**Kick-off: sports field line marking robot**

Clubs and town grounds crews repaint their grass pitches every week or two. Pushing a marking cart takes a trained person half a day. We want a compact battery robot that paints the lines by satellite guidance while the groundsman does other work.

We expect to build 2,000 a year. It is a middle-priced product: a club should be able to buy one without a grant. We make garden and turf machines. Our mould shop has no unscrewing cores, and assembly is by hand with few jigs.

**Work**
- Carries 8 L of line paint, about 11 kg. The container is swapped at the pitch without tools.
- Lines from 50 to 120 mm wide with clean edges on uneven turf, set without tools.
- Its own wheels never run in the line that it is painting.
- Marks at 2 km/h, for 2 hours on a charge.
- Turns within the pitch corner without tearing the turf.

**Handling**
- No more than 25 kg without paint.
- Fits in 750 x 750 mm of floor and 550 mm of height, ready to work.
- One person can lift an end with the paint container full.
- People will lean on it: any part that sticks out takes 100 N downward, and the robot doesn't tip.
- Each battery pack stays under 100 Wh, so that it can be carried on passenger aircraft.

**Safety**
- Climbs a 10 degree bank fully loaded. With the power cut or the battery flat, it creeps down that bank at no more than 0.1 m/s.
- An emergency stop on the machine halts both drive and paint.
- It detects obstacles ahead.

**Environment**
- 5 to 45 °C, full sun, wet grass and paint mist. It is hosed down after use: IPX5.

**Design reasoning**

**What the brief amounts to**

I plan on 21.85 kg empty, so 32.9 kg or 322 N full. On a 10 degree bank the slope takes 56 N. Rolling on grass, at an assumed 0.1 of the weight, takes 32 N. The wheels must push 88 N. Positions below are x from the centre plane (outrigger side negative), y from the drive axle toward the front, and z from the floor.

**1. Paint beside the robot, on the axle line**

A nozzle in the middle would be protected. But an 80 degree fan needs 72 mm of height for a 120 mm line, and the nozzle with its tip is 82 mm tall. Together that reaches 154 mm above the floor, almost to the chassis rim, just where motors and electronics belong.

I hang the nozzle outboard at x = −324. The widest line ends 42 mm from the wheel cover. On the axle line, a point moves only along the heading even while the robot turns, so nothing beside the nozzle is dragged sideways.

**2. Two driven wheels and two leading castors**

Four fixed wheels on the same 412 mm wheelbase would scrub in every turn. At a friction of 0.6 that costs 0.6 × 322 N × 0.206 m = 40 N m of yaw, or 11 N m per side, and it tears turf. Two driven wheels with castors turn on the spot.

- **Torque:** 88 N × 0.108 m / 2 = 4.8 N m per wheel. The gear motors give 5.5 N m rated and 11 N m peak.
- **Speed:** 3900 rpm / 70 = 56 rpm, which on 216 mm wheels is 2.3 km/h. With the lugs sunk fully into soft turf the wheels roll on 97 mm, which still gives 2.0 km/h. A 76:1 gearbox would give only 1.9 km/h there.
- **Shaft:** I take 400 N on one wheel over a bump. At the root of the 10 mm hexagon, 400 × 25.5 / 104 mm³ = 98 MPa in bending.
- **Bearing:** a 6901 in a turned aluminium carrier stands 41 mm inboard of the wheel's middle. With the gearbox's own bearing about 24 mm further in, it sees 1.1 kN against a static rating near 1.4 kN. The gearbox bearing's share must be agreed with its supplier.
- **Castors:** 8 mm stainless rod, bent into stem, crank and axle, with 28 mm of trail.

**3. Rolling discs make the edge**

A bare fan leaves a soft edge, and fixed shields would drag through grass and wet paint. Two stainless discs, 136 x 3 mm, roll beside the fan on trailing arms.

Each arm slides 35 mm under a star knob, which sets 50 to 120 mm. The nozzle slides from 30 to 80 mm above the floor, so the fan can meet the discs' rims at either width.

A 100 N actuator lifts both arms by a cross rod. It needs about 25 N: roughly 1.9 N m of arms and discs on a 77 mm lever when raised. Slots in the arms let each disc follow the ground by itself.

**4. A sealed tub with a steel lid as the backbone**

The tub is glass-filled PP with 3.5 mm walls, and holds motors, board and camera. Its 3 mm steel lid carries jug, pump, shells and outrigger.

Aluminium of equal stiffness would be 4.3 mm thick and save nearly 2 kg. The mass limit is met without it, so the cheaper steel stays.

Two 10 mm aluminium ribs carry the outrigger's deck. A 100 N hand near the deck's far corner (x = −430, y = 130) loads the front rib with 206 N. At its knob hole, the weakest section, 206 N × 229 mm / 368 mm³ = 128 MPa, about two thirds of yield.

**5. A loose jug between the axles**

A built-in tank would have to be filled and rinsed on the robot. A blown HDPE jug of 308 x 140 x 193 mm inside holds 8.3 L, or 8.2 L after its draft and rounds. It stands in a well at y = 202, nearly midway between axle and castors, so the drive wheels keep about half of the paint's weight.

Its cap is a ring that turns over a separate port plate, so the hoses don't twist. A relief valve holds 2 bar and sends the surplus back to stir the paint.

**6. Power, and what happens without it**

One pack big enough for 2 hours would break the 100 Wh limit. Two packs of 95 Wh feed the bus through fuses and diodes, and either can run the robot alone.

Relays that fall closed short the motors through 1 ohm. On the bank each motor holds 0.04 N m, which is about 1 A. With some 2 ohm in the circuit that is a creep of 0.07 m/s, with no friction brake.

The stop button has two contacts. One drops the motor rail, the other cuts the gate drives and the paint valve.

**Leads and hoses**

- Leads from the tub to the shells and outrigger pass the lid through M12 connectors, with slack so that the lid can be raised.
- The lift's lead is clamped along the front rib, above the tyre.
- The nozzle hose lies in a bight under the cover, which feeds the nozzle's 50 mm of travel.

**Making 2,000 a year**

- Shells, chassis and wheels: injection moulded. ASA where the sun reaches, glass-filled PP or PA6 where load does. The shells' sides have 3 degrees of draft.
- Battery and jug caps: moulded with a plain bore, then the thread is chased on a lathe, as we have no unscrewing cores.
- Flat metal: laser-cut, since this volume doesn't repay press tools. Pins and sleeves: turned.
- Receiver base: die-cast aluminium with fins, as it also cools the computer.
- Bought: gear motors, actuator, pump, valves, packs, connectors, nozzle, castor wheels, bearings and seals.

**Assembly and service**

1. Fit handle, castor rods, drives, board and camera to the tub.
2. Close the lid on its gasket with 14 sealing screws from below.
3. Add pump and valves, skirt, then ribs.
4. Build receiver and switches into the hood and screw it down; add the battery panel.
5. Fit the main cover, the drive wheels and the castor wheels.
6. Build the outrigger on the bench. Two knobs clamp it on.
7. Load packs and jug, connect the hoses, test with water.

**Check against the brief**

The changes asked for below, above all the wider stance of the castors, are still missing from the model that follows. It can't be released until they are made.

- 8 L, swapped without tools: met; the hoses have push-in fittings.
- Line 50 to 120 mm, set by hand: met. Edge quality on turf: to be tested.
- Wheels clear of the line: met along a line, 42 mm at the widest. At corners the route must keep them off it, and is still to be worked out.
- 2 km/h: met on firm ground, 2.3 km/h, and by calculation on soft turf, 2.0 km/h with the lugs sunk fully in. To be tested.
- 2 hours: not secured. 190 Wh / 95 W = 2.0 h with new packs, with no reserve for cold, ageing or slopes. It takes a third pack or a lower draw, then a test.
- Turning without damage: to be tested on wet turf.
- 25 kg: met as drawn, 21.85 kg. The wider stance and any third pack must fit in the 3.15 kg left.
- Size: met, about 660 x 660 mm and 475 mm high over the hose.
- Lifting an end: about 165 N with a full jug; the handle is meant for 260 N. Whether its bar and four screws bear that, or 100 N downward, must still be calculated.
- 100 N on the outrigger: met by calculation for the ribs; the deck, its knobs and the lid are to be tested. Tipping: missed with the jug empty, as 100 N at the deck's far corner gives 26 N m against about 25 N m, or only 23 N m once a turn has swung the castor wheels inward. With the jug full the robot stands. The castors must stand further apart, in a wider tub, lid and skirt: 80 mm more on each side would give 25 N m against about 29 N m even then, to be confirmed once the parts are weighed.
- Packs under 100 Wh: met, 95 Wh.
- 10 degree climb: torque met by calculation; grip on wet grass to be tested. Creep: to be tested.
- Emergency stop: met by its circuit; on a bank the robot still creeps. Obstacle detection by the camera in the nose: to be tested.
- IPX5: to be tested.
- 5 to 45 °C, full sun and paint mist: to be tested. In a hot sealed tub a 3 A resettable fuse may hold only about 1.4 A, and the pump draws 1.6 A. So the pump has a 4 A fuse, which holds 4 × 1.4 / 3 = 1.9 A.
- Price: not costed.

Open before release:
- The castor rod is slim, and kerb strikes need a sum and a trial. If it bends, it must be thicker.
- If only one disc sticks, the actuator can bend the cross rod: 100 N × 56 mm / 12.3 mm³ = 455 MPa at a clip's groove, against a yield of about 240 MPa. The rod must grow, or the lift's current be limited.
- The castor bearings sit in as-moulded seats, whose fit will scatter. First mouldings must be gauged, and the mould corrected.
- The return hose leaves the cover without a grommet, so some water gets under the cover. The tub below is sealed, but pump and valve have no stated protection: they must be bought to IPX5, and the hole needs a grommet.

Trade-offs that I accept:
- The pack fuses are reached only with the lid off.
- Chasing the cap threads costs labour.
- Switched off, the robot resists pushing; to roll it, someone must lift its drive end.

design.py (build123d, millimetres) builds the pieces and their assembly, and ends with product, the parts list, where each made piece names the folder of its shop programs. Its other words: bodies: what moves as one, the first standing still; joins: how the copies of a body hold; joints: a tree, each at 0 in the pose drawn; holds_by: the pair that keeps a setting, or hand, or load; stops: copies that meet at the end of a range; loops: pins that close a linkage; couples: gears, screws, belts and cables; rolls: how it runs on the floor; cables: drawn only; order: each copy with the way it comes from, and how far; show: about six seconds of the product at work; comes_out: pulls right out; along: threaded on before the wire is fixed; carries: the load of its use; yearly: how many are made in a year; spec: the ratings, loads, sizes and flows of such a product; drives: what moves each axis; tools: tool points with their payload; unit: two parts of one bought reducer or screw. Part 1 of 4:

FILE: design.py
"""Sports field line marking robot: two driven wheels, two castors, an 8 L jug and a spray head on an outrigger.

x runs along the drive axle, away from the outrigger; y from the axle toward the castors, which lead; z up from the floor.
Shells, chassis and deck are drawn about the robot's origin, all other pieces about their own.
"""

import math
from collections import Counter, defaultdict
from functools import cache

from build123d import *


# Mouldings, and the screws that hold them
WALL = 3.5  # large shells
THIN = 2.5  # small mouldings
EDGE_R = 6
COVE = WALL / 2  # inside corners between walls
GATE_SINK = 0.5  # sinks the gate's mark where a round edge lies close in a bore
SHELL_DRAFT = 3
SCREW_D, SCREW_L, PILOT, CLEAR, BOSS_D, BOSS_H = 4.2, 13, 3.3, 4.6, 8.6, 14
SMALL_D, SMALL_L, SMALL_PILOT, SMALL_CLEAR, SMALL_BOSS = 2.9, 9.5, 2.3, 3.2, 6.4
CUP_D, CUP_FLOOR, CUP_HOLE, CUP_SLOT = 16, 3, 7, 10.4  # cups that the skirt stands on; those at its ends are slotted along y
LIMITER_D, LIMITER_FLANGE, LIMITER_T = 6, 12, 1  # steel sleeves that take the screws' force off the cups' floors
SINK_D, SINK_FLOOR, SINK_HOLE = 13, 3, 5.8  # wells of the lid's screws; the holes allow for 0.25 % of shrinkage from the pilots
M4_HOLE, BOLT_HOLE, CLINCH_HOLE = 4.5, 5.5, 6.4
CIRCLIP_T, CIRCLIP_SLOT, CIRCLIP_GROOVES = 1, 1.1, {10: 9.6, 12: 11.5}  # DIN 471

# Chassis tub
AXLE_Z = 108
RIM_Z = 156
RIM_W = 4
RIM_LIP_W, RIM_LIP_H = 1.2, 1.6  # two lips on the rim hold the gasket
PILOT_AT, PILOT_D, PILOT_EAR = (151, 305), 5, 12  # a pin on each side of the rim locates the lid
TUB_DRAFT = 1
TUB_X = 141
TUB_PLAN = [(60, -57), (88, -66), (94, -88), (128, -88), (TUB_X, -72), (TUB_X, 330), (128, 420), (108, 464), (63, 476), (63, 511)]
TUB_R, HORN_R = 10, 22  # corners of the plan; those outside the two horns run into one round
HORN_Z, BELLY_Z, WAIST_Z, KEEL_Z, CASTOR_BAY_Z, NOSE_Z = 100, 78, 115, 107, 114, 100
TUB_FLOOR = [(-110, HORN_Z), (-50, HORN_Z), (-28, BELLY_Z), (120, BELLY_Z), (143, WAIST_Z), (205, WAIST_Z), (238, KEEL_Z),
             (330, KEEL_Z), (380, CASTOR_BAY_Z), (466, CASTOR_BAY_Z), (480, NOSE_Z), (530, NOSE_Z)]
TUB_POSTS = [(121, -44), (121, 46), (121, 110), (121, 297), (110, 384), (44, 462), (24, -38)]  # the lid is screwed on from below, and lifts off with all that stands on it
GUSSET_Z = 146
SEAT_X, SEAT_D, SEAT_LAND, SEAT_HOLE = 136, 52, 41, 25  # upright pad that is clamped between gearbox and bearing carrier
SEAT_RING, SEAT_CORD, SEAT_GROOVE = 43, 1.5, (21.4, 23.4, 1.15)  # its O-ring, and the groove's two radii and depth
SADDLE_X = 50
BEARING_D, BEARING_BORE, BEARING_W = 24, 12, 6  # 6901, at the drive axles and the castors
TOWER_D, TOWER_H, TOWER_BORE, TOWER_GUSSET = 30, 33, 21, 32  # holds a castor's lip seal and its two bearings
CASTOR_SEAT, TOWER_SEAL_W = BEARING_D - 0.08, 5  # pressed in
SPACER_L = TOWER_H - TOWER_SEAL_W - 2 * BEARING_W
EYE_Z, CAMERA_BASE, CAMERA_EYE, CAMERA_L, CAMERA_H, CAMERA_T = 128, 50, 12, 90, 24, 16
EYE_SCREW_PITCH, CAMERA_TAP = 28, 10  # a screw on each side of each lens draws the camera's face against the nose's wall
EYE_RING, EYE_CORD, EYE_GROOVE = 14, 2, (7, 9.7, 1.5)  # a lens's O-ring, squeezed by 25 %, and the groove's two radii and depth
NOSE_PANEL = (493, 132, 16, 32)  # y, z, width and height of the sunk panel in each side of the nose
FLANK_STEP = (245, 285, 119)  # from y, to y, and top of the step in each flank
HANDLE_FRONT, HANDLE_BACK, HANDLE_UNDER, HANDLE_TOP = [(46, -106), (91, -83)], [(87.5, -70), (43, -93)], 99.5, 122
HANDLE_FOOT, HANDLE_FOOT_T = [(80, -84), (127, -82), (127, -58), (80, -58)], 4.5
HANDLE_SCREWS = [(105, -73), (121, -70)]
BOARD_Y, BOARD_Z, BOARD_L, BOARD_W, BOARD_T = 75, 95, 210, 94, 1.6
BOARD_HOLES = [(x, y) for x in (-100, 0, 100) for y in (-42, 42)]

# Lid, and what stands on it
GASKET_T, GASKET_FREE, GASKET_W = 2, 3, 4
LID_Z = RIM_Z + GASKET_T
LID_T = 3  # stiff enough to carry the outrigger between the posts
LID_TOP = LID_Z + LID_T
LID_NUT_HOLE = 5.4
SOCKET_D, SOCKET_HOLE, SOCKET_TAIL, SOCKET_PINS = 16, 16.2, 15, 4  # M12 sockets, in their M16 x 1.5 housing
SOCKET_FLANGE, SOCKET_FACE, SOCKET_FLOOR, SOCKET_INSERT = 20, 4, -5, 8.4
PLUG_THREAD, PLUG_REACH, PLUG_BEND, PLUG_ARM, LEAD_D = 12, 8.5, 26, 29, 5
POWER_BEND, POWER_LEAD_D, POWER_LEAD_R = 34, 8, 26  # the packs' angled plugs send their leads, 4 x 1.5 mm2, over the front rib
POWER_WIRE_D, POWER_WIRE_R = 3.5, 12  # AWG 14 in silicone, from the packs' sockets to the main board
HOOD_SOCKETS = [(28 * k, 92) for k in range(-2, 3)]  # stop button, pack, receiver, pack, power switch
PUMP_SOCKETS = [(-30, 320), (40, 320)]  # valve, pump
LIFT_SOCKET, VENT_AT = (-124, 75), (124, 80)
PUMP_AT, PUMP_FEET, PUMP_Z = (50, 410), [(x, y) for x in (-24, 26) for y in (-34, 34)], 38
RELIEF_AT, VALVE_AT, VALVE_FEET = (-76, 395), (-76, 318), [(x, -24) for x in (-18, 18)]
BRAKE_Y, BRAKE_FEET, BRAKE_L, BRAKE_H = 350, 70, 56, 14  # the brake resistor hangs under the lid, which cools it

# Skirt and main cover
HEM_Z, SEAM_Z, TOP_Z = 167, 235, 336
CHEEK_TIP, WAIST_END = (219, 142), (159, 80)
BOW = [(188, 376), (138, 488), (112, 511)]
SKIRT_PLAN = [(123, -115), (161, -69), WAIST_END, CHEEK_TIP, *BOW]
ARCH = [(46, HEM_Z - 2), (58, 198), (95, 199), (122, HEM_Z - 2)]
SKIRT_CUPS = [(122, -68), (86, 96), (24, 492)]
SKIRT_OPENINGS = [[(110, -130), (110, 66)], [(169, 114), (169, 290), (140, 330), (128, 455), (105, 480)]]  # over batteries, and over jug and pump
COVER_END_Y = 77
COVER_PLAN = [(158, COVER_END_Y), (188, 130), *BOW]
CHEEK_PLAN = [(100, 79), (157, 79), CHEEK_TIP, (186, 375), (100, 375)]
LEDGE = [(60, 286), (160, 284), (376, 262)]  # y, z along the cheek's top
LEDGE_BLEND = [(104, 1.5), (120, 6), (131, 7), (160, 7), (250, 7), (322, 1.5)]  # y and radius of the blend from the cheek's top into the flank
BONNET = [(350, TOP_Z), (480, 311), (510, 260)]  # y, z of the creases on the centre line
SCOOP = [((186, 305, 295), (181, 381, 280), (135, 488, 276)),  # floor
         ((178, 292, 334), (134, 348, 336), (186, 305, 295)),  # end wall
         ((134, 348, 336), (128, 480, 311), (151, 350, 302))]  # side wall
COVER_SCREWS, COVER_SEAT_Z, COVER_HEAD_D = [(199, 150), (160, 398)], 284, 12.5
COVER_SCREW_L, COVER_TUBE_D = 60, 6
WELL_Y, WELL_L, WELL_W, WELL_R = 202, 332, 162, 12
GRIP_L, GRIP_Y, GRIP_Z = 200, 311, 290  # finger room behind the jug
SPRUE_Y, SPRUE_POCKET_D, SPRUE_POCKET_H = WELL_Y + 40, 14, 0.8  # a pocket under the well keeps the sprue's mark off the lid
HOSE_D, HOSE_R, HOSE_TOP = 10, 32, 293  # across; the radius of the nozzle hose's bends, and its height over the floor where it arches to the grommet
HOSE_OUT = (-210, 207, 243)
SUCTION_FOOT, RETURN_FOOT = (-66, 464), (-108, 462)

# Hood, battery panel and caps
PANEL_Y, HOOD_SEAM_Y, HOOD_END_Y = -118, -97, 75
PANEL_GAP = 0.3
HOOD_PLAN = [(131, PANEL_Y), (152, HOOD_END_Y)]
HOOD_TOP_Z, HOOD_SLOPE = 337, 4
HOOD_FACET = [(136, -28, 330), (127, PANEL_Y, 296), (80, PANEL_Y, 324)]
CHIN = [(86, 197), (134, 224)]  # lower corners of the panel
NOTCH_W, NOTCH_Z, NOTCH_END_Y = 60, 312, -62
HOOD_LUGS = [(118, -106), (112, 87)]
BAY_X, BAY_Z = 71.5, 260
BAY_D, BAY_WALL, BAY_END_Y = 73, 3, 21
CAP_D, CAP_H, CAP_RIBS, DIMPLE_D = 108, 16, 30, 10
NECK_D, NECK_WALL, NECK_COLLAR, NECK_RIDGE_Z = 102.4, 2.3, 1, 3.7
COLLAR_COVE, SCREW_SEAT_D = 0.6, 8  # the round at the collar's foot lies within the cap's mouth; the other rounds leave the screws' seats flat
NECK_H = CAP_H - THIN - 2.15  # the cap's rim stops on the panel with its O-ring squeezed by 14 %
RIDGE_H, RIDGE_CREST, RIDGE_PITCH, RIDGE_TURNS = 1.9, 0.6, 4, 1.5  # moulded threads of the necks
RIDGE_PLAY = 0.4  # on the radius
GROOVE_TIP, RUN_OUT = 1.2, 3  # the caps' threads are too deep to strip off a core, so they are chased on the lathe
RUN_OUT_LEAN = 30  # the run-out's wall leans like a flank, so that the thread ends without a feather
GROOVE_RISE = (GROOVE_TIP - RIDGE_CREST) / 2 + RIDGE_PLAY * math.tan(math.radians(30)) - 0.02  # of a cap's groove over its neck's thread, once drawn up against the flank
CAP_RUN_OUT_Z = NECK_H + 0.05
BAY_SCREW_R, BAY_SCREW_ANGLES = 44, (90, 200)
CAP_SEAL_D, SEAL_CORD, SEAL_STRETCH = 92, 2.5, 1.02  # the caps' O-rings are stretched over their keepers
PACK_D, PACK_L, KEY_W, KEY_H = 70, 150, 2, 3
PACK_GRIP_D, PACK_GRIP_DEPTH, PACK_BRIDGE = 44, 14, (8, 4)  # finger room under a bridge in the pack's end
BAY_RIBS, BAY_RIB_W, BAY_RIB_L, PACK_PLAY = 4, 2, 28, 0.1  # centre the pack on its contacts
CONTACT_L, CONTACT_W, CONTACT_EARS, CONTACT_BOSS_H, CONTACT_LEAD, CONTACT_BACK = 22, 10, 46, 9, 1.2, (18, 14)
CONTACT_D, CONTACT_CORD, CONTACT_COLLAR, CONTACT_GLAND = 25, 2, 33, (28.1, 2.8)  # an O-ring on the contacts' spigot, squeezed by 22 % in a collar behind the bay
SWITCH_X, SWITCH_Y, SWITCH_D = 112, 39, 19
SWITCH_L, SWITCH_TAIL_D, SWITCH_PLUG_L = 34, 16, 10

# Receiver
DOME_Y, DOME_D, DOME_Z, DOME_BAND, DOME_H = -38, 213, 362, 9, 60
BASE_Z, BASE_FACE_Y = 326, -116
BASE_ROWS = [(BASE_Z, 88, -49), (335, 97, -44), (347, 103, -40), (DOME_Z, 106.2, DOME_Y)]  # z, radius, y of the centre
BASE_LIP = 4
GATE_FLAT, GATE_W = 106.4, 20  # from the middle to the flat at the back of the lip, where the die is fed, and its width
DISPLAY_WINDOW, KEY_WINDOW = (-15, 342, 77, 14), (47, 341, 28, 18)  # x, z, width, height
FINS, FIN_PITCH, FIN_H = 15, 4, 8
BASE_SCREWS = [(52, -80), (52, -10)]
DOME_SCREWS = [(x, y + DOME_Y) for x, y in [(0, 91), (86, 30), (-86, 30), (76, -50), (-76, -50)]]
LOOM_AT, LOOM_D = (0, 22), 24  # the receiver's M12 socket, and the hole in the hood that passes its plug
FLAP_X, FLAP_Y, FLAP_Z, FLAP_W, FLAP_H, FLAP_T, FLAP_NICK = 100, -23, 345, 26, 11, 1, 7  # rubber flap over the SIM card, on the right, with a nick for a nail above it
CARD_SLOT, FLAP_GRIP, FLAP_PLUG, CARD_AT, CARD_FEET = (14, 4), 0.15, 5, (71, FLAP_Y), 24  # the flap's plug is pressed into the slot; the card's holder stands behind it
BREATHER_AT, BREATHER_HOLE, BREATHER_D = (0, -25), 3, 10
SPIGOT_R, SPIGOT_H, DOME_PLAY = 101.5, 5, 0.5  # centres the radome
DOME_RING, DOME_GROOVE = 204, (101.7, 104.9, 1.9, 3)  # the O-ring under the radome's rim, and the groove's two radii, depth and draft
PLANE_Z, PLANE_D, PLANE_T = 370, 198, 1.5  # antenna ground plane
ANTENNA_D, ANTENNA_PCD = 110, 80
AERIAL_X, AERIAL_D, AERIAL_H, AERIAL_STUD, AERIAL_STUD_L = 72, 24, 18, 10, 9  # two radio aerials beside the antenna
MODULE_Z, DISPLAY_Y, DISPLAY_FEET, COMPUTER_Y, COMPUTER_FEET = 337, -100, 76, -68, 76
GNSS_Y, GNSS_Z, GNSS_L, GNSS_W = -14, 342, 84, 52
GNSS_HOLES = [(x, y) for x in (-37, 37) for y in (-21, 21)]

# Jug
JUG_L, JUG_W, JUG_Z, SHOULDER_Z, JUG_TOP = 314, 146, LID_TOP + WALL, 364, 416
JUG_WALL = 3
GABLE_Z, GABLE_TOP_W = 372, 48
BUTTRESS_X, WINDOW_X0, WINDOW_X1 = -57, -35, 132
GRIP_BAR_W, GRIP_BAR_H = 28, 19
SPOUT_X, SPOUT_D, SPOUT_Z = -115, 76, 391
SPOUT_BLEND, SPOUT_BLEND_END = 5, 1.5  # into the shoulder; narrower where the spout stands at the jug's end
SPOUT_THREAD, SPOUT_THREAD_H, SPOUT_RIDGE_Z, JUG_RUN_OUT_Z, PORT_FLANGE = 74, 13, 1.9, -2, 1.5
SPOUT_SEAL_D, MOUTH_Z = 64, SPOUT_Z + SPOUT_THREAD_H - PORT_FLANGE - 2  # leaves 2 for the O-ring
JUG_CAP_D, JUG_CAP_WELL_D, JUG_CAP_WELL_H, PORT_PITCH = 79, 52, 6, 30
ELBOW_Z = 441
TUBE_SEAT, TUBE_LIP = HOSE_D - 0.2, HOSE_D - 0.4  # the soft tubes are pushed in, in the cap past a lip
STRAINER_Y, STRAINER_Z, CHECK_Z = 437, 345, 396

# Drive wheels
WHEEL_X, WHEEL_W = 169, 51
TYRE_R, WHEEL_RIM_R = 97, 93
LUGS, LUG_FOOT, LUG_TIP, LUG_PHASE = 20, 8, 3, 5
LUG_BLEND, LUG_CORNER, LUG_PROW = 2, 3, 2.5  # radii at a lug's root and at its outer corner; its inner end is pointed
WEB_Z, HUB_L, HUB_D, HEX_AF, WHEEL_RIBS = 8, 27, 18, 10, 12
FACE_Z, DISH_Z, DISH_R, BRIM_R = 53, 44, 60, 84
SPOKE_ENDS = (47, 38)  # radii at which short and long spokes begin to drop
TRIM_SCREW_R, TRIM_FOOT_Z = 80, 17
HUB_CAP_D, HUB_CAP_HOLE, HUB_CAP_SLEEVE = 40, 33, 6
HUB_CAP_FINGERS, HUB_CAP_BARB, HUB_CAP_RETURN, PRY_W, PRY_H = 8, 0.45, 33, 7, 1.2

# Castors
CASTOR_X, CASTOR_Y, CASTOR_TRAIL = 92, 440, 28
CASTOR_D, CASTOR_W, CASTOR_HUB_W, ROD_D, ROD_BEND_R = 80, 34, 22, 8, 12
CASTOR_LEG_X, CASTOR_KNEE_Z, STEM_TOP_Z, CASTOR_AXLE_END = 30, 95, 151, -22
CASTOR_HUB_D, CASTOR_GROOVES = 30, 16
COLLAR_D, COLLAR_L, COLLAR_BORE, ROD_THREAD = 12, 5, 8.1, 13  # the collar is welded on the rod's axle
# The stem's sleeve is welded all round at its top only, so that no water passes and the cold-drawn rod keeps its strength where it is bent most
SLEEVE_Z, TRACK_D, SHANK_D = CASTOR_KNEE_Z + ROD_BEND_R, 15, BEARING_BORE - 0.01
SLEEVE_L, TRACK_L, SLEEVE_GROOVE = STEM_TOP_Z - SLEEVE_Z, CASTOR_BAY_Z + TOWER_SEAL_W - SLEEVE_Z, CASTOR_BAY_Z + TOWER_H + 0.1 - SLEEVE_Z

# Drive units, z outward from the gearbox's face
GEAR_RATIO = 70
MOTOR_D, GEARBOX_L, MOTOR_L, ENCODER_L = 42, 46, 50, 9
MOTOR_PCD, MOTOR_PILOT = 35, 22
SHAFT_D = BEARING_BORE - 0.02  # f6: the bearing slides on and is bonded, so that no press bears on the gearbox
SHAFT_END = WHEEL_X - SEAT_X + HUB_L
CARRIER_D, CARRIER_L, CARRIER_DEPTH = 49, 24, 13
CARRIER_BORE = BEARING_D - 0.01  # M7; the seal behind the bearing keeps it on its shoulder
CARRIER_SPIGOT, CARRIER_WAIST, PILOT_DEPTH = SEAT_HOLE - 0.2, 20, 3
CARRIER_END, SPIGOT_GAP = WALL + CARRIER_L, 0.5  # the spigot ends short of the gearbox, so that the screws clamp the tub's wall

# Outrigger deck and what carries it
NOZZLE_X = -324
DECK_Z, DECK_HEM_Z, DECK_WALL, PLATE_T = 265, 235.5, 3, 4
UNDER_Z = DECK_Z - DECK_WALL - PLATE_T
DECK_PLAN = [(-147, -36), (-160, 68), (-229, 147), (-422, 147), (-436, 133), (-436, 22), (-378, -36)]
MOUNT_X, RIB_YS = -201, (-14, 56)
MOUNT_KNOBS = [(MOUNT_X, y) for y in RIB_YS]
POST_BOLTS = [(NOZZLE_X + x, -19) for x in (-26.5, 0, 26.5)]
EAR_X, LIFT_Y = 22, 51
DECK_BOLTS = [*POST_BOLTS, *[(NOZZLE_X + side * EAR_X, LIFT_Y) for side in (-1, 1)]]
DECK_GROMMET_HOLE = 15
DECK_LIMITER_D, DECK_LIMITER_BORE = 8, 5.3  # steel sleeves under the washers take the bolts' force past the plastic
KNOB_D, WIDTH_TRAVEL, SLOT_W = 26, 35, 5.4
TICK_PITCH = 5
SHEET = 2  # inside bend radius: one thickness
RIB_T, RIB_TOP, RIB_UNDER, RIB_TIP, RIB_HEEL, RIB_KNEE, RIB_TOE = 10, LID_TOP + 23, SEAM_Z + 2, -240, -140, -115, 105  # two ribs on the lid carry the deck
RIB_PLAN = [(RIB_TIP, UNDER_Z), (RIB_KNEE, UNDER_Z), (RIB_KNEE, RIB_TOP), (RIB_TOE, RIB_TOP), (RIB_TOE, LID_TOP), (RIB_HEEL, LID_TOP), (RIB_HEEL, RIB_UNDER), (RIB_TIP, RIB_UNDER)]
RIB_BOLTS, RIB_TAP, RIB_R = (-95, 0, 95), 12, 3
CLAMP_XS, CLAMP_W, CLAMP_T, CLAMP_Z, CLAMP_SCREW_Z = (-182, -232), 8, 1, 244, 252  # two clamps hold the lift's lead along the front rib, 26 above the tyre
LIFT_LEAD_D, LEAD_ROOM = 4, 6
NOTCH_PLAY, NOTCH_DRAFT = 0.7, 3  # of the ribs' notches in hood and deck

# Disc arms; x outward from the nozzle, y and z from the pivot
LINE_W, DISC_D, DISC_T, ARM_T = 120, 136, 3, 4
PIVOT_Y, PIVOT_Z = 128, 240
ARM_PLAN = [(-13, 13), (9, 13), (59, -158), (-143, -187.5), (-148.5, -152), (-13, -132)]
ARM_RADII = (11, 11, 18, 17.5, 17.5, 18)
DISC_AT, ROD_AT, SLOT_END = (-128, -167), (9, -151), (38, -147)
BUSH_D, BUSH_OD, BUSH_FLANGE, BUSH_L, BUSH_PRESS, END_PLAY = 8, 10, 15, 5, 0.05, 0.1
BUSH_FREE = 0.1  # a bush's bore is so much over its size as bought; pressed into its H7 seat it closes to 0.05 over, the middle of E10, and leaves its pin 0.08 of play
PIN_D, PIN_L, PIN_HEAD_D, PIN_HEAD_H = BUSH_D - 0.03, BUSH_L + 2 * END_PLAY, 13, 1.2
DISC_SINK = 9  # countersunk for M4
ARM_X = LINE_W / 2 + DISC_T + END_PLAY + 1
HANGER_X = ARM_X + ARM_T + 1 + END_PLAY
HANGER_L, HANGER_SIDES, HANGER_H, HANGER_TAP = 24, (-19, 11), 28, 11
KNOB_X = HANGER_X + HANGER_L / 2
TONGUE_Y, TONGUE_W, TONGUE_H, TONGUE_PLAY = -15, 5, 3.5, 0.2  # runs in a slot of the deck plate and keeps the hanger square
PIVOT_D, PIVOT_BUSH_OD, PIVOT_FLANGE, PIVOT_BUSH_L = 10, 12, 18, 10  # a bush in each end of the hanger
PIVOT_PIN_D, PIVOT_GROOVE = PIVOT_D - 0.03, HANGER_X + HANGER_L + 1 + END_PLAY - ARM_X  # from under the pin's head
PIVOT_PIN_L = PIVOT_GROOVE + 3
CROSS_ROD_D, CROSS_ROD_L, CLIP_GROOVE, CLIP_T = 6, 144, 5, 0.7

LIFT_Z, LIFT_STROKE, LIFT_SPARE, EYE_W = 232, 50, 13, 20
LIFT_TOUCH = -2.7  # the discs meet a hard, level floor. It marks with the rod fully out: they then float from 16 under the lugs' tips to 29 over them
LIFT_REACH = (PIVOT_Y + ROD_AT[0] - LIFT_Y, PIVOT_Z + ROD_AT[1] - LIFT_Z)
LIFT_L, LIFT_ANGLE = math.hypot(*LIFT_REACH), math.degrees(math.atan2(LIFT_REACH[0], -LIFT_REACH[1]))
LIFT_TUBE_D, LIFT_TUBE_END, LIFT_MOTOR_D, LIFT_MOTOR_Y, LIFT_MOTOR_END = 31, 120, 36, 33, 100
LIFT_NECK, LIFT_GEARS_END, LIFT_ROD_L = 20, 46, 81  # from the top pin to both faces of the gear case, and from the eye to the rod's end
EAR_W, EAR_R, EAR_END, EAR_GAP, EAR_HOLE = 20, 9.5, 7, 0.3, 6.3  # the ears end close under the pin, so that the actuator can rise between them
LIFT_FLOAT = 13  # the top pin rises in slots of the ears once the cross rod has used up the arms' slots
EARS_W = EYE_W + 2 * (EAR_GAP + SHEET)
LIFT_PIN_L, LIFT_PIN_GROOVE, LIFT_PIN_HEAD, LIFT_PIN_HEAD_H = EARS_W + 3.5, EARS_W + 0.2, 9, 2
ROD_GROOVES = [CROSS_ROD_L / 2 + side * x - (side < 0) * (CLIP_T + 0.1) for x in (EYE_W / 2 + 0.2, ARM_X + ARM_T + 0.9) for side in (-1, 1)]  # beside the eye, and outside the arms
EAR_LINE = [(EAR_X + 9, -SHEET / 2), (EYE_W / 2 + EAR_GAP + SHEET / 2, -SHEET / 2), (EYE_W / 2 + EAR_GAP + SHEET / 2, LIFT_Z - UNDER_Z - EAR_END)]

# Nozzle post and slider
POST_W, POST_D, POST_Y, POST_FOOT_Z, POST_R = 34, 21, -32, 134, 6
POST_TICK_PITCH, POST_TICK_L, POST_TICK_W, POST_TICK_DEPTH = 10, 5, 0.8, 0.3
HEAD_L, HEAD_W, HEAD_T = 70, 23, 6  # plate welded on top of the post
NOZZLE_Z, NOZZLE_TRAVEL, SLIDER_Z, POST_KNOB_Z, NOZZLE_THREAD = 80, 50, 162, 195, 13.2
FAN_ANGLE = 80  # of the spray tip: the fan is 50 wide from the lowest height, and 120 from 72
SLIDER_T, SLIDER_W, SLIDER_R, SLIDER_HOLE = 5, POST_W - 2 * SHEET - 0.5, 4, 13.5
SLIDER_CHAMFER = SHEET  # clears the post's inside corners
SLIDER_LINE = [(20, SLIDER_T / 2), (POST_Y + SHEET + SLIDER_T / 2, SLIDER_T / 2), (POST_Y + SHEET + SLIDER_T / 2, POST_KNOB_Z - SLIDER_Z + 14)]


# ---------------------------------------------------------------- modelling aids

UP = (Align.CENTER, Align.CENTER, Align.MIN)
DOWN = (Align.CENTER, Align.CENTER, Align.MAX)
SIDES = (-1, 1)


def tan(degrees):
    return math.tan(math.radians(degrees))


def polar(radius, degrees):
    return radius * math.cos(math.radians(degrees)), radius * math.sin(math.radians(degrees))


def both(half):
    """The points of the right half, and their mirror images on the left."""
    return [*half, *[(-x, *rest) for x, *rest in reversed(half)]]


def level(points, z):
    return [(x, y, z) for x, y in points]


def rectangle(x0, x1, y0, y1):
    return [(x0, y0), (x1, y0), (x1, y1), (x0, y1)]


def figure(points, inset=0, radius=0):
    """A closed outline, drawn in by inset and rounded at its corners."""
    turning = sum(a[0] * b[1] - a[1] * b[0] for a, b in zip(points, [*points[1:], points[0]]))
    with BuildSketch() as sketch:
        Polygon(*(points if turning > 0 else points[::-1]), align=None)
        if inset:
            offset(amount=-inset, kind=Kind.INTERSECTION)
        if radius:
            fillet(sketch.vertices(), radius)
    return sketch.sketch


def drafted(outline, z0, z1, angle, at=None):
    """The outline drawn from z0 to z1; true to size at height `at`, it narrows upward by angle."""
    with BuildPart() as body:
        extrude(Pos(0, 0, z0) * outline, amount=z1 - z0, dir=(0, 0, 1))
        draft([f for f in body.faces() if abs(f.normal_at().Z) < 1e-6], Plane.XY.offset(z0 if at is None else at), angle)
    return body.part


def peg(d, h, angle=0.5):
    """A drafted boss or core pin along z: d across at z = 0, narrowing toward z = h (widening, if angle is negative)."""
    return Solid.make_cone(d / 2, d / 2 - abs(h) * tan(angle), abs(h), Plane(origin=(0, 0, 0), z_dir=(0, 0, h)))


def winding(tip, foot, crest, z, turns):
    """A right-hand thread with flanks of 30 degrees, `crest` wide at the radius `tip`, that starts on +x at height z."""
    spread = crest / 2 + (tip - foot) * tan(30)
    with BuildPart() as half_turn:
        with BuildSketch(Plane.XZ):
            add(figure([(foot, -spread), (tip, -crest / 2), (tip, crest / 2), (foot, spread)]))
        sweep(path=Helix(RIDGE_PITCH, RIDGE_PITCH / 2, tip), is_frenet=True)
    return [Pos(0, 0, z + k * RIDGE_PITCH / 2) * Rot(0, 0, 180 * k) * half_turn.part for k in range(round(2 * turns))]


def ridge(major, z):
    """The moulded thread of a neck."""
    with BuildPart() as thread:
        add(winding(major / 2, major / 2 - RIDGE_H - 0.3, RIDGE_CREST, z, RIDGE_TURNS))
    return thread.part


def cap_radii(major):
    """Of a cap's thread: its crest and its root."""
    return major / 2 + RIDGE_PLAY - RIDGE_H, major / 2 + RIDGE_PLAY


def cap_thread(major, z, end):
    """What is cut from a cap's plain wall: the groove for a neck's thread that starts at z, and the run-out up to `end`."""
    crest, root = cap_radii(major)
    run_out = turned([(crest - 0.3, end - RUN_OUT - (RIDGE_H + 0.4) * tan(RUN_OUT_LEAN)), (root + 0.1, end - RUN_OUT), (root + 0.1, end), (crest - 0.3, end)])
    below = Pos(0, 0, end - 1) * peg(2 * major, -6 * RIDGE_PITCH)
    return [*[half_turn & below for half_turn in winding(root, crest - 0.2, GROOVE_TIP, z + GROOVE_RISE - 2 * RIDGE_PITCH, 3.5)], run_out]


def keeper(ring_d, z):
    """The collar that hangs from a cap's ceiling at z; its O-ring is stretched over it, and so stays on."""
    r = ring_d * SEAL_STRETCH / 2
    return turned([(r - 1.5, z), (r - 1.4, z - 1.9), (r, z - 1.9), (r, z)])


def groove(r, root, z, width):
    """The points of a clip's groove in a turned profile."""
    return [(r, z), (root, z), (root, z + width), (r, z + width)]


def face_groove(inner, outer, depth, angle=0):
    """An O-ring's groove, sunk from z = 0; its walls are drafted by angle."""
    lean = depth * tan(angle)
    return turned([(inner + lean, -depth), (outer - lean, -depth), (outer, 0), (inner, 0)])


def turned(profile):
    """The solid that the profile (radius, z) sweeps about the z axis. A third number rounds that corner."""
    with BuildPart() as body:
        with BuildSketch(Plane.XZ) as section:
            add(figure([point[:2] for point in profile]))
            for r, z, radius in [point for point in profile if len(point) > 2]:
                fillet(section.vertices().sort_by_distance((r, z, 0))[0], radius)
        revolve(axis=Axis.Z)
    return body.part


def gate_flat(r, z):
    """What the flat for a gate takes off a round edge of the radius r, at the height z."""
    with BuildPart() as flat:
        with Locations((0, r, z)):
            Box(r, 2 * GATE_SINK, 10)
    return flat.part


def cove(r, way, radius):
    """The ring that rounds the foot of a round wall, which stands on z = 0 at the radius r; way is 1 outside the wall and -1 inside."""
    toe, heel, top = r + way * (radius + 0.3), r - way * 0.5, radius + 0.3
    return turned([(heel, -0.5), (toe, -0.5), (toe, 0), (r, 0, radius), (r - way * 0.1, top), (heel, top)])


def facet(a, b, c, inset=0):
    """The plane through three points, facing upward, and sunk by inset."""
    normal = (Vector(b) - Vector(a)).cross(Vector(c) - Vector(a)).normalized()
    return Plane(origin=a, z_dir=normal if normal.Z > 0 else -normal).offset(-inset)


def edges_above(part, z):
    return [e for e in part.edges() if e.bounding_box().max.Z > z]


def creases(part):
    """The edges at which two faces meet at an angle."""
    faces = defaultdict(list)
    for face in part.faces():
        for edge in face.edges():
            faces[edge].append(face)
    return [edge for edge, pair in faces.items() if pair[0].normal_at(edge @ 0.5).get_angle(pair[-1].normal_at(edge @ 0.5)) > 30]


def along(axis, at=(0, 0, 0), x_dir=None):
    """The place whose z axis points along axis."""
    return Location(Plane(origin=at, z_dir=axis, x_dir=x_dir or ((1, 0, 0) if abs(axis[0]) < 0.9 else (0, 0, 1))))


def strip(line, t, width, corner):
    """Sheet of thickness t, folded along its middle line (x, z), with its free corners rounded."""
    with BuildPart() as body:
        with BuildSketch(Plane.XZ):
            with BuildLine():
                FilletPolyline(*line, radius=1.5 * t)
            trace(line_width=t)
        extrude(amount=width / 2, both=True)
        tips = [Vector(x, side * width / 2, z) for x, z in (line[0], line[-1]) for side in SIDES]
        fillet([body.edges().sort_by_distance(tip)[0] for tip in tips], corner)
    return body.part


def between(points, u):
    """The value at u on the straight lines through (u, value) points."""
    (u0, v0), (u1, v1) = next(pair for pair in zip(points, points[1:]) if u <= pair[1][0])
    return v0 + (v1 - v0) * (u - u0) / (u1 - u0)


def shifted(points, by):
    return [(x + by[0], y + by[1]) for x, y in points]


# ---------------------------------------------------------------- outer bodies; with an inset each gives the room inside

def tub_outline(inset):
    horns = both(TUB_PLAN[3:5])
    with BuildSketch() as outline:
        add(figure(both(TUB_PLAN), inset))
        corners = [(corner, tuple(outline.vertices().sort_by_distance((*corner, 0))[0])) for corner in both(TUB_PLAN)]
        for corner, place in corners:
            fillet(outline.vertices().sort_by_distance(place)[0], HORN_R - inset if corner in horns else TUB_R)
    return outline.sketch


@cache
def tub_body(inset=0):
    with BuildPart() as body:
        add(drafted(tub_outline(inset), BELLY_Z - 5, RIM_Z + inset, -TUB_DRAFT, at=RIM_Z))
        floor = figure([*TUB_FLOOR, (TUB_FLOOR[-1][0], 2 * RIM_Z), (TUB_FLOOR[0][0], 2 * RIM_Z)], inset, 12)
        extrude(Plane.YZ * floor, amount=200, both=True, mode=Mode.INTERSECT)
        bottom = [f for f in body.faces() if f.normal_at().Z < -0.3]
        fillet([e for e, faces in Counter(e for f in bottom for e in f.edges()).items() if faces == 1], 5 - inset)
    return body.part


@cache
def skirt_body(inset=0):
    with BuildPart() as body:
        add(drafted(figure(both(SKIRT_PLAN), inset, 12 - inset), HEM_Z - inset, SEAM_Z - inset, SHELL_DRAFT, at=SEAM_Z))
        fillet(body.edges().group_by(Axis.Z)[-1], max(3 - inset, 1))
    return body.part


def ledge_blend(inset):
    """Fills the crease above the right cheek, and runs out at both ends."""
    (x0, y0), (x1, y1) = COVER_PLAN[:2]
    slant = (x1 - x0) / (y1 - y0)
    with BuildPart() as blend:
        for y, radius in LEDGE_BLEND:
            z = between(LEDGE, y) - inset
            back = (z - SEAM_Z) * tan(SHELL_DRAFT) + inset
            x = min(x0 + slant * (y - y0) - back * math.hypot(1, slant), x1 - back)
            r = radius * (1 + inset / 7)
            with BuildSketch(Plane.XZ.offset(-y)):
                with BuildLine():
                    ends = [(x - 0.3 - r * tan(SHELL_DRAFT), z + r), (x + r, z - 0.3)]
                    Polyline(ends[0], (x - 1.5, z - 1.5), ends[1])
                    ThreePointArc(ends[1], (x + 0.26 * r, z + 0.26 * r), ends[0])
                make_face()
        loft(ruled=True)
    return blend.part


@cache
def cover_body(inset=0):
    foot = SEAM_Z - inset
    with BuildPart() as body:
        add(drafted(figure(both(COVER_PLAN), inset), foot, TOP_Z - inset, SHELL_DRAFT, at=SEAM_Z))
        for a, b in zip(BONNET, BONNET[1:]):
            split(bisect_by=facet((0, *a), (1, *a), (0, *b), inset), keep=Keep.BOTTOM)
        with BuildPart(mode=Mode.PRIVATE) as scoop:
            with Locations(SCOOP[0][1]):
                Box(200, 360, 200)
            for corners in SCOOP:
                split(bisect_by=facet(*corners, inset), keep=Keep.TOP)
        add([scoop.part, scoop.part.mirror(Plane.YZ)], mode=Mode.SUBTRACT)
        fillet(edges_above(body.part, foot + 1), EDGE_R - min(inset, 3))
        with BuildPart(mode=Mode.PRIVATE) as cheek:
            add(drafted(figure(CHEEK_PLAN, inset), foot, TOP_Z, SHELL_DRAFT, at=SEAM_Z))
            for a, b in zip(LEDGE, LEDGE[1:]):
                split(bisect_by=facet((0, *a), (1, *a), (0, *b), inset), keep=Keep.BOTTOM)
            fillet(edges_above(cheek.part, foot + 1), EDGE_R - min(inset, 3))
            add(ledge_blend(inset))
        add([cheek.part, cheek.part.mirror(Plane.YZ)])
    return body.part


@cache
def well_body(grow=0):
    """The jug's well, with the finger room behind it."""
    top = TOP_Z + 5
    with BuildPart() as body:
        plan = figure(rectangle(-WELL_L / 2, WELL_L / 2, WELL_Y - WELL_W / 2, WELL_Y + WELL_W / 2), -grow, WELL_R + grow)
        add(drafted(plan, JUG_Z - grow, top, -1.5, at=TOP_Z))
        fillet(body.edges().group_by(Axis.Z)[0], 3 + grow)
        with BuildPart(mode=Mode.PRIVATE) as grip:
            add(drafted(figure(rectangle(-GRIP_L / 2, GRIP_L / 2, WELL_Y, GRIP_Y), -grow, 8 + grow), GRIP_Z - grow, top + 1, -5, at=TOP_Z))
            fillet(grip.edges().group_by(Axis.Z)[0], COVE + grow)
        add(grip.part)
        fillet([e for e in creases(body.part) if e.bounding_box().min.Z < TOP_Z], COVE + WALL - grow)
    return body.part


def hood_top(inset=0):
    return Plane(origin=(0, HOOD_END_Y, HOOD_TOP_Z), x_dir=(1, 0, 0), z_dir=(0, -tan(HOOD_SLOPE), 1)).offset(-inset)


@cache
def hood_body(inset=0):
    """Hood and battery panel as one, drawn down to the panel's chin."""
    foot = CHIN[0][1] - 10
    with BuildPart() as body:
        extrude(Pos(0, 0, foot) * figure(both(HOOD_PLAN), inset), amount=TOP_Z + 10 - foot)
        draft([f for f in body.faces() if abs(f.normal_at().X) > 0.9], Plane.XY.offset(SEAM_Z), SHELL_DRAFT)
        draft(body.faces().sort_by(Axis.Y)[-1], Plane.XY.offset(SEAM_Z), 1)
        split(bisect_by=hood_top(inset), keep=Keep.BOTTOM)
        for side in SIDES:
            split(bisect_by=facet(*[(side * x, y, z) for x, y, z in HOOD_FACET], inset), keep=Keep.BOTTOM)
        fillet(edges_above(body.part, foot + 1), EDGE_R - min(inset, 3))
    return body.part


@cache
def chin_body(inset=0):
    """What the panel keeps of the hood's body: all above its bottom edge and its two lower corners."""
    (x0, z0), (x1, z1) = CHIN
    outline = figure(both([(x0, z0), (2 * x1 - x0, 2 * z1 - z0), (2 * x1 - x0, 2 * TOP_Z)]), inset, 12 - inset)
    return along((0, -1, 0)) * drafted(outline, -HOOD_SEAM_Y - 10, -PANEL_Y + 10, 1, at=-PANEL_Y)


@cache
def notch_body(grow=0):
    """The channel that lets air to the receiver's fins."""
    outline = figure(both([(NOTCH_W / 2, NOTCH_Z), (NOTCH_W / 2 + 15, NOTCH_Z + 25)]), -grow)
    with BuildPart() as body:
        add(along((0, -1, 0)) * drafted(outline, -NOTCH_END_Y - 20, -PANEL_Y + 5, -1, at=-PANEL_Y))
        split(bisect_by=Plane(origin=(0, NOTCH_END_Y + grow, NOTCH_Z), z_dir=(0, -1, 0.2)), keep=Keep.TOP)
        fillet([e for e in body.edges() if (e @ 0.5).Y > PANEL_Y and (e @ 0.5).Z < BASE_Z], COVE + grow)
    return body.part

@cache
def bowl_body(inset=0):
    """The receiver's base: a bowl with a flat face toward the drive end, under a round lip."""
    with BuildPart() as body:
        for z, radius, y in [(BASE_Z - 6, 80, -53), *BASE_ROWS, (DOME_Z + 6, 106.9, DOME_Y)]:
            with BuildSketch(Plane.XY.offset(z)):
                with Locations((0, y)):
                    Circle(radius - 1.2 * inset)
        loft()
        split(bisect_by=Plane.XY.offset(BASE_Z + inset), keep=Keep.TOP)
        split(bisect_by=Plane.XY.offset(DOME_Z + max(inset, 0)), keep=Keep.BOTTOM)
        lip, foot = DOME_Z - BASE_LIP + inset, BASE_Z - 10
        face = figure([(BASE_FACE_Y + 1.9 * inset, foot), (BASE_FACE_Y + 1.4 * inset, lip), (-DOME_D, lip), (-DOME_D, foot)])
        extrude(Plane.YZ * face, amount=DOME_D, both=True, mode=Mode.SUBTRACT)
    return body.part


@cache
def dome_body(inset=0):
    radius, band = DOME_D / 2 - inset, DOME_BAND
    with BuildPart() as body:
        with BuildSketch(Plane.XZ):
            with BuildLine():
                Polyline((0, DOME_H - inset), (0, -inset), (radius, -inset), (radius - 0.3, band))
                Bezier((radius - 0.3, band), (radius - 7, DOME_H - 21 - inset / 2), (radius / 2, DOME_H - inset), (0, DOME_H - inset))
            make_face()
        revolve(axis=Axis.Z)
    return body.part


def spout_blend(inset):
    """About the spout's axis. It begins inside the shoulder and ends inside the spout."""
    rows = [((1 - sin) * SPOUT_BLEND, inset * sin + 0.1, SHOULDER_Z - 0.2 + (1 - cos) * SPOUT_BLEND - inset * cos) for cos, sin in (polar(1, angle) for angle in range(10, 91, 20))]
    with BuildPart() as blend:
        for flare, thinner, z in [(*rows[0][:2], rows[0][2] - 1.5), *rows]:
            with BuildSketch(Plane.XY.offset(z)):
                with Locations((flare * (1 - SPOUT_BLEND_END / SPOUT_BLEND), 0)):
                    Circle(SPOUT_D / 2 + flare - thinner)
        loft(ruled=True)
    return blend.part


@cache
def jug_body(inset=0):
    """One half is drawn along z, the way the mould opens, then mirrored and stood up."""
    half, bar_z = JUG_W / 2 - inset, JUG_TOP - GRIP_BAR_H
    side = [(-JUG_L / 2, JUG_Z), (JUG_L / 2, JUG_Z), (JUG_L / 2, JUG_TOP), (WINDOW_X1, JUG_TOP), (WINDOW_X1, SHOULDER_Z), (WINDOW_X0, SHOULDER_Z), (WINDOW_X0, JUG_TOP),
            (BUTTRESS_X + 7, JUG_TOP), (BUTTRESS_X, SHOULDER_Z), (-JUG_L / 2, SHOULDER_Z)]
    hollows = [(x, SHOULDER_Z, 0) for x in (BUTTRESS_X, WINDOW_X0, WINDOW_X1)]
    with BuildSketch() as outline:
        add(figure(side, inset))
        fillet([outline.vertices().sort_by_distance(corner)[0] for corner in hollows], 4 + inset)
    with BuildPart() as body:
        add(drafted(outline.sketch, 0, half, 1))
        gable = facet((0, GABLE_Z, JUG_W / 2), (1, GABLE_Z, JUG_W / 2), (0, JUG_TOP, GABLE_TOP_W / 2), inset)
        split(bisect_by=gable, keep=Keep.BOTTOM)
        smooth = [e for face in body.faces().filter_by(GeomType.CONE) for e in face.edges().filter_by(GeomType.LINE)]
        fillet([e for e in edges_above(body.part, 1) if e not in smooth], 5 - inset / 2)  # a blown wall runs fuller in its corners
        with BuildPart(mode=Mode.PRIVATE) as bar:
            add(drafted(figure(rectangle(WINDOW_X0 - 10, WINDOW_X1 + 10, bar_z, JUG_TOP - 1), inset), 0, GRIP_BAR_W / 2 - inset, 2))
            fillet(bar.edges().filter_by(Axis.X).group_by(Axis.Z)[-1], 6 - inset / 1.5)
        add(bar.part)
        mirror(about=Plane.XY)
    with BuildPart() as jug:
        add(along((0, -1, 0), (0, WELL_Y, 0)) * body.part)
        for x, way in ((WINDOW_X0 - inset, 1), (WINDOW_X1 + inset, -1)) if inset else ():  # the even wall rounds the mouths of the grip bar's hollow
            loft([Plane.YZ.offset(x + way * into) * figure(rectangle(WELL_Y - GRIP_BAR_W / 2 - flare, WELL_Y + GRIP_BAR_W / 2 + flare, bar_z + 0.3 - flare, JUG_TOP - 1 - sink), inset, 4 + 0.8 * flare)
                  for into, flare, sink in ((-4, 4.5, -0.5), (-0.5, 3, 0.2), (1, 1.1, 0.4), (4, 0.1, 0.4))], ruled=True)
        spout, root, top, step = SPOUT_D / 2 - inset, SPOUT_THREAD / 2 - RIDGE_H - inset, MOUTH_Z + inset, SPOUT_Z - 0.4 * inset
        foot = SHOULDER_Z - inset - 1.5
        with Locations((SPOUT_X, WELL_Y, 0)):
            add(spout_blend(inset))
            add(turned([(0, foot), (spout, foot), (spout, step - 3 - 0.2 * inset), (root, step), (root, top), (0, top)]))
            if not inset:
                add(ridge(SPOUT_THREAD, SPOUT_Z + SPOUT_RIDGE_Z))
    return jug.part


@cache
def trim_body(inset=0):
    """The wheel cover: a dish with a boss in the middle and six raised spokes, short and long in turn."""
    foot, face, dish = DISH_Z - 10, FACE_Z - inset, DISH_Z - inset
    boss = HUB_CAP_D / 2 + 0.5 - inset
    with BuildPart() as body:
        add(turned([(0, foot), (WHEEL_RIM_R + 0.5 - inset, foot), (WHEEL_RIM_R + 0.5 - inset, face - 1), (WHEEL_RIM_R - 0.5 - inset, face), (BRIM_R + inset / 5, face),
                    (DISH_R + inset / 5, dish), (boss + 3.5, dish), (boss, face - 3), (0, face - 3)]))
        for k, end in enumerate(SPOKE_ENDS):
            with BuildPart(mode=Mode.PRIVATE) as spoke:
                width = 16 + 3 * k
                extrude(Pos(0, 0, foot) * figure([(20, -8), (BRIM_R + 4, -width), (BRIM_R + 4, width), (20, 8)], inset), amount=face - foot)
                draft([f for f in spoke.faces() if abs(f.normal_at().Y) > 0.9], Plane.XY.offset(FACE_Z), 18)
                split(bisect_by=facet((end, 0, FACE_Z), (end, 1, FACE_Z), (end - 13, 0, DISH_Z), inset), keep=Keep.BOTTOM)
                if not inset:
                    fillet(edges_above(spoke.part, foot + 1), 2)
            with PolarLocations(0, 3, 60 * k):
                add(spoke.part)
    return body.part


# ---------------------------------------------------------------- chassis

MOTOR_BOLTS = [polar(MOTOR_PCD / 2, 45 + 90 * k) for k in range(4)]
DRIVE_SEATS = [along((side, 0, 0), (side * SEAT_X, 0, AXLE_Z)) for side in SIDES]
CASTOR_STEMS = [(side * CASTOR_X, CASTOR_Y) for side in SIDES]
EYES = both([(CAMERA_BASE / 2, 0)])
CAMERA_SCREWS = [(x + side * EYE_SCREW_PITCH / 2, y) for x, y in EYES for side in SIDES]
BOARD_SCREWS = shifted(BOARD_HOLES, (0, BOARD_Y))
PUMP_SCREWS = [*shifted(PUMP_FEET, PUMP_AT), *shifted(VALVE_FEET, RELIEF_AT), *shifted(VALVE_FEET, VALVE_AT)]
BRAKE_SCREWS = both([(BRAKE_FEET / 2, BRAKE_Y)])
RIB_SCREWS = [(x, y) for y in RIB_YS for x in RIB_BOLTS]
LID_NUTS = [*both(SKIRT_CUPS), *RIB_SCREWS, *PUMP_SCREWS]
TOP_NUTS = [*both(TUB_POSTS), *BRAKE_SCREWS]
SOCKETS = [*HOOD_SOCKETS[::2], *PUMP_SOCKETS, LIFT_SOCKET]
POWER_SOCKETS = HOOD_SOCKETS[1::2]
NOSE_Y = TUB_PLAN[-1][1]


def rim_outline(outer=-RIM_W, inner=None):
    """The rim's plan between two insets; without the inner one, all that the lid covers, with the ears for the pilots."""
    with BuildSketch() as rim:
        add(tub_outline(outer))
        if inner is None:
            with Locations((0, PILOT_AT[1])):
                SlotCenterToCenter(2 * PILOT_AT[0], PILOT_EAR)
        else:
            add(tub_outline(inner), mode=Mode.SUBTRACT)
    return rim.sketch


def tower_gusset():
    """Stands on the castor bay's floor, along +x from the tower's axis."""
    with BuildPart() as gusset:
        add(drafted(figure(rectangle(TOWER_D / 2 - 1, TOWER_GUSSET, -0.8, 0.8)), 1, TOWER_H, 0.6, at=TOWER_H))
        split(bisect_by=facet((TOWER_D / 2, 0, TOWER_H - 2), (TOWER_D / 2, 1, TOWER_H - 2), (TOWER_GUSSET - 1, 0, WALL)), keep=Keep.BOTTOM)
    return gusset.part


def make_tub():
    with BuildPart() as inside:
        with Locations(*level(both(TUB_POSTS), LID_Z)):
            add(peg(SINK_D + 2 * THIN, BELLY_Z - LID_Z, -0.5))
        with Locations(*level(CASTOR_STEMS, CASTOR_BAY_Z + TOWER_H)):
            add(peg(TOWER_D, -TOWER_H, -0.5))
        with Locations(*level(CASTOR_STEMS, CASTOR_BAY_Z)), PolarLocations(0, 4):
            add(tower_gusset())
        with Locations(*level(BOARD_SCREWS, BOARD_Z)):
            add(peg(SMALL_BOSS, -20, -0.5))
        with Locations(*level(both(HANDLE_SCREWS), HORN_Z + BOSS_H + 1)):
            add(peg(BOSS_D, -BOSS_H, -0.5))
        for side in SIDES:
            pad = figure(rectangle(side * (SEAT_X + 0.1), side * (SEAT_X + 3), 2 - SEAT_D / 2, SEAT_D / 2 - 2))
            add(drafted(pad, BELLY_Z, AXLE_Z + SEAT_D / 2, 0.6, at=AXLE_Z - 8))  # backs the O-ring's groove
            with BuildSketch(Plane.YZ.offset(side * (SEAT_X + 1))), Locations((0, AXLE_Z)):  # only the gearbox's own land has no draft
                Circle(SEAT_LAND / 2)
                Rectangle(SEAT_LAND, SEAT_LAND / 2, align=(Align.CENTER, Align.MAX))
            extrude(amount=1, both=True)
            add(drafted(figure(rectangle(side * (SEAT_X - 0.3), side * (SEAT_X + 3), 1 - SEAT_D / 2, SEAT_D / 2 - 1)), BELLY_Z, AXLE_Z - 8, 0.6, at=AXLE_Z - 8))  # ledge under the gearbox
            add(drafted(figure(rectangle(side * SADDLE_X - 1, side * SADDLE_X + 1, -26, 26)), BELLY_Z, AXLE_Z - 6, 0.6, at=AXLE_Z))  # saddle under the motor
            for y in (-SEAT_D / 2 - 3, SEAT_D / 2 + 3):  # gussets beside the seat
                with BuildPart(mode=Mode.PRIVATE) as gusset:
                    add(drafted(figure(rectangle(side * (SEAT_X - 30), side * TUB_X, y - 0.7, y + 0.7)), BELLY_Z, GUSSET_Z, 0.6, at=GUSSET_Z))
                    split(bisect_by=facet((side * (SEAT_X - 30), 0, HORN_Z), (side * (SEAT_X - 30), 1, HORN_Z), (side * SEAT_X, 0, GUSSET_Z - 5)), keep=Keep.BOTTOM)
                add(gusset.part)
        with Locations(*DRIVE_SEATS):
            Cylinder(MOTOR_D / 2, SEAT_X, align=DOWN, mode=Mode.SUBTRACT)
    with BuildPart() as tub:
        add(tub_body())
        extrude(Pos(0, 0, RIM_Z - 3) * rim_outline(), amount=3)
        add(tub_body(WALL), mode=Mode.SUBTRACT)
        for inset in (-RIM_W, WALL - RIM_LIP_W):
            extrude(Pos(0, 0, RIM_Z) * rim_outline(inset, inset + RIM_LIP_W), amount=RIM_LIP_H)
        with Locations(*level(both([PILOT_AT]), RIM_Z)):
            add(turned([(0, 0), (PILOT_D / 2, 0), (PILOT_D / 2 - 0.05, LID_TOP - RIM_Z), (PILOT_D / 2 - 1, LID_TOP - RIM_Z + 2), (0, LID_TOP - RIM_Z + 2)]))
        add((inside.part & tub_body(GASKET_T)).solids())
        with Locations(*DRIVE_SEATS):
            with Locations((0, 0, WALL)):
                Cylinder(SEAT_D / 2 - 1, 5, align=UP, mode=Mode.SUBTRACT)
                add(face_groove(*SEAT_GROOVE), mode=Mode.SUBTRACT)
            Cylinder(SEAT_HOLE / 2, WALL, align=UP, mode=Mode.SUBTRACT)
            with Locations(*MOTOR_BOLTS):
                Cylinder(M4_HOLE / 2, WALL, align=UP, mode=Mode.SUBTRACT)
        add(tub_wells(), mode=Mode.SUBTRACT)
        with Locations(*level(CASTOR_STEMS, CASTOR_BAY_Z + TOWER_H)):  # upper bearing
            Cylinder(CASTOR_SEAT / 2, BEARING_W, align=DOWN, mode=Mode.SUBTRACT)
            add(peg(TOWER_BORE, -TOWER_H), mode=Mode.SUBTRACT)
        with Locations(*level(both(TUB_POSTS), LID_Z)):
            Cylinder(SINK_HOLE / 2, SINK_FLOOR, align=DOWN, mode=Mode.SUBTRACT)
        with Locations(*level(BOARD_SCREWS, BOARD_Z)):
            Cylinder(SMALL_PILOT / 2, 12, align=DOWN, mode=Mode.SUBTRACT)
        for points, d in ((EYES, CAMERA_EYE + 0.4), (CAMERA_SCREWS, M4_HOLE)):
            with Locations(along((0, 1, 0), (0, NOSE_Y, EYE_Z))), Locations(*points):
                Cylinder(d / 2, 12, mode=Mode.SUBTRACT)
        y, z, width, height = NOSE_PANEL
        for side in SIDES:
            with BuildSketch(along((side, 0, 0), (side * (TUB_PLAN[-1][0] - 2), y, z))):
                RectangleRounded(height, width, 2)
            extrude(amount=3, mode=Mode.SUBTRACT)
            step = figure(rectangle(side * (TUB_X - 2), side * (TUB_X + 5), *FLANK_STEP[:2]))
            add(drafted(step, BELLY_Z, FLANK_STEP[2], TUB_DRAFT, at=FLANK_STEP[2]), mode=Mode.SUBTRACT)
    return tub.part


def tub_wells():
    """What opens to the tub's underside: the wells of the lid's screws, the seats of the castors' seals and lower bearings, and the handle's pilot holes."""
    return [*[Pos(x, y, LID_Z - SINK_FLOOR) * peg(SINK_D, BELLY_Z - LID_Z, -0.5) for x, y in both(TUB_POSTS)],
            *[Pos(x, y, CASTOR_BAY_Z + TOWER_SEAL_W + BEARING_W) * peg(CASTOR_SEAT, -14, 0.001) for x, y in CASTOR_STEMS],
            *[Pos(x, y, HORN_Z - 1) * peg(PILOT, BOSS_H - 1, 0.001) for x, y in both(HANDLE_SCREWS)]]


def handle_arch():
    """The bar's underside rises between its feet."""
    foot, toe = HORN_Z - HANDLE_FOOT_T, HANDLE_FOOT[0][0]
    return extrude(Plane.XZ * figure(both([(toe, foot - 1), (toe, foot), (HANDLE_FRONT[0][0], HANDLE_UNDER)])), amount=200)


def make_handle():
    bar, foot = [*both(HANDLE_FRONT[::-1]), *both(HANDLE_BACK)[::-1]], HORN_Z - HANDLE_FOOT_T
    with BuildPart() as handle:
        add(drafted(figure(bar, 0, 4), foot, HANDLE_TOP, 1))
        fillet(handle.edges().group_by(Axis.Z)[-1], 3)
        for side in SIDES:
            add(drafted(figure([(side * x, y) for x, y in HANDLE_FOOT], 0, 5), foot, HORN_Z, 1))
        add([drafted(figure(bar, WALL, 1.5), foot - 1, HANDLE_TOP - WALL, 1), handle_arch()], mode=Mode.SUBTRACT)
        with Locations(*level(both(HANDLE_SCREWS), foot)):
            Cylinder(CLEAR / 2, HANDLE_FOOT_T, align=UP, mode=Mode.SUBTRACT)
    return handle.part


def make_lid_gasket():
    """Lies between the rim's lips."""
    outer = (WALL - RIM_W - GASKET_W) / 2
    with BuildPart() as gasket:
        extrude(rim_outline(outer, outer + GASKET_W), amount=GASKET_FREE)
    return gasket.part


def make_lid():
    """The plate that shuts the tub and carries jug, pump, skirt and outrigger."""
    with BuildPart() as lid:
        with BuildSketch():
            add(rim_outline())
            for points, d in (([*LID_NUTS, *TOP_NUTS], LID_NUT_HOLE), ([*SOCKETS, *POWER_SOCKETS, VENT_AT], SOCKET_HOLE)):
                with Locations(*points):
                    Circle(d / 2, mode=Mode.SUBTRACT)
            with Locations(*both([PILOT_AT])):  # slots, as the tub's width varies
                SlotCenterToCenter(0.8, PILOT_D + 0.3, mode=Mode.SUBTRACT)
        extrude(amount=LID_T)
    return lid.part


def make_main_board():
    with BuildPart() as board:
        with BuildSketch():
            RectangleRounded(BOARD_L, BOARD_W, 3)
            with Locations(*BOARD_HOLES):
                Circle(SMALL_CLEAR / 2, mode=Mode.SUBTRACT)
        extrude(amount=BOARD_T)
    return board.part


# ---------------------------------------------------------------- skirt, cover, hood

HOOD_SCREWS = both(HOOD_LUGS)
BAYS = [along((0, -1, 0), (side * BAY_X, PANEL_Y, BAY_Z)) for side in SIDES]
PANEL_SCREWS = both([(BAY_X + x, BAY_Z + z) for x, z in (polar(BAY_SCREW_R, a) for a in BAY_SCREW_ANGLES)])
SWITCH_SEATS = [Location(hood_top()) * Pos(side * SWITCH_X, SWITCH_Y - HOOD_END_Y, 0) for side in SIDES]


def arch_body():
    return extrude(Plane.YZ * figure([(ARCH[0][0] - 4, HEM_Z - 12), *ARCH[1:3], (ARCH[3][0] + 8, HEM_Z - 12)], 0, 5), amount=300, both=True)


def panel_bed():
    """Where the battery panel's chin lies in the skirt."""
    return split(chin_body(-0.4), Plane(origin=(0, HOOD_SEAM_Y + 0.2, SEAM_Z), z_dir=(0, -1, tan(1))), Keep.TOP, mode=Mode.PRIVATE)


def skirt_wells():
    """What opens to the skirt's top: the screw wells and the pilot holes for cover and hood."""
    return [*[Pos(x, y, LID_TOP + CUP_FLOOR) * peg(CUP_D, SEAM_Z - LID_TOP, -0.5) for x, y in both(SKIRT_CUPS)],
            *[Pos(x, y, SEAM_Z + 1) * peg(PILOT, 1 - BOSS_H, 0.001) for x, y in [*both(COVER_SCREWS), *HOOD_SCREWS]]]


def make_skirt():
    with BuildPart() as skirt:
        add(skirt_body())
        add(skirt_body(WALL), mode=Mode.SUBTRACT)
        add(arch_body(), mode=Mode.SUBTRACT)
        for half in SKIRT_OPENINGS:
            add(drafted(figure(both(half), 0, 10), SEAM_Z - WALL - 1, SEAM_Z + 1, -3, at=SEAM_Z), mode=Mode.SUBTRACT)
        add(panel_bed(), mode=Mode.SUBTRACT)
        x, y = HOOD_LUGS[0]
        for side in SIDES:  # tongues under the hood's front lugs; they end short of the wall below them
            add(drafted(figure(rectangle(side * (x - 7), side * (x + 7), y - 6, y + 14), 0, 3) & figure(both(SKIRT_PLAN), WALL + 0.9, 8), SEAM_Z - WALL, SEAM_Z, 3))
        with Locations(*level(both(SKIRT_CUPS), LID_TOP)):
            add(peg(CUP_D + 2 * THIN, SEAM_Z - LID_TOP - 1, -0.5))
        with BuildSketch(Plane.XY.offset(LID_TOP)):
            with Locations(*both(SKIRT_CUPS[::2])):
                SlotOverall(CUP_SLOT, CUP_HOLE, rotation=90)
            with Locations(*both(SKIRT_CUPS[1:2])):
                Circle(CUP_HOLE / 2)
        extrude(amount=CUP_FLOOR, mode=Mode.SUBTRACT)
        with Locations(*level([*both(COVER_SCREWS), *HOOD_SCREWS], SEAM_Z)):
            add(peg(BOSS_D, -BOSS_H))
        add(skirt_wells(), mode=Mode.SUBTRACT)
        for y, more in zip(RIB_YS, (1.2, LEAD_ROOM + 4)):  # slots for the outrigger's ribs and the lift's lead
            add(drafted(figure(rectangle(RIB_HEEL - 2, RIB_KNEE + 20, y - RIB_T / 2 - 1.2, y + RIB_T / 2 + more), 0, 2), SEAM_Z - WALL - 1, SEAM_Z + 1, -3, at=SEAM_Z), mode=Mode.SUBTRACT)
    return skirt.part


def cover_wells():
    """The spot faces under the screws' heads."""
    return [Pos(x, y, COVER_SEAT_Z) * peg(COVER_HEAD_D + 0.5, 10, -5) for x, y in both(COVER_SCREWS)]
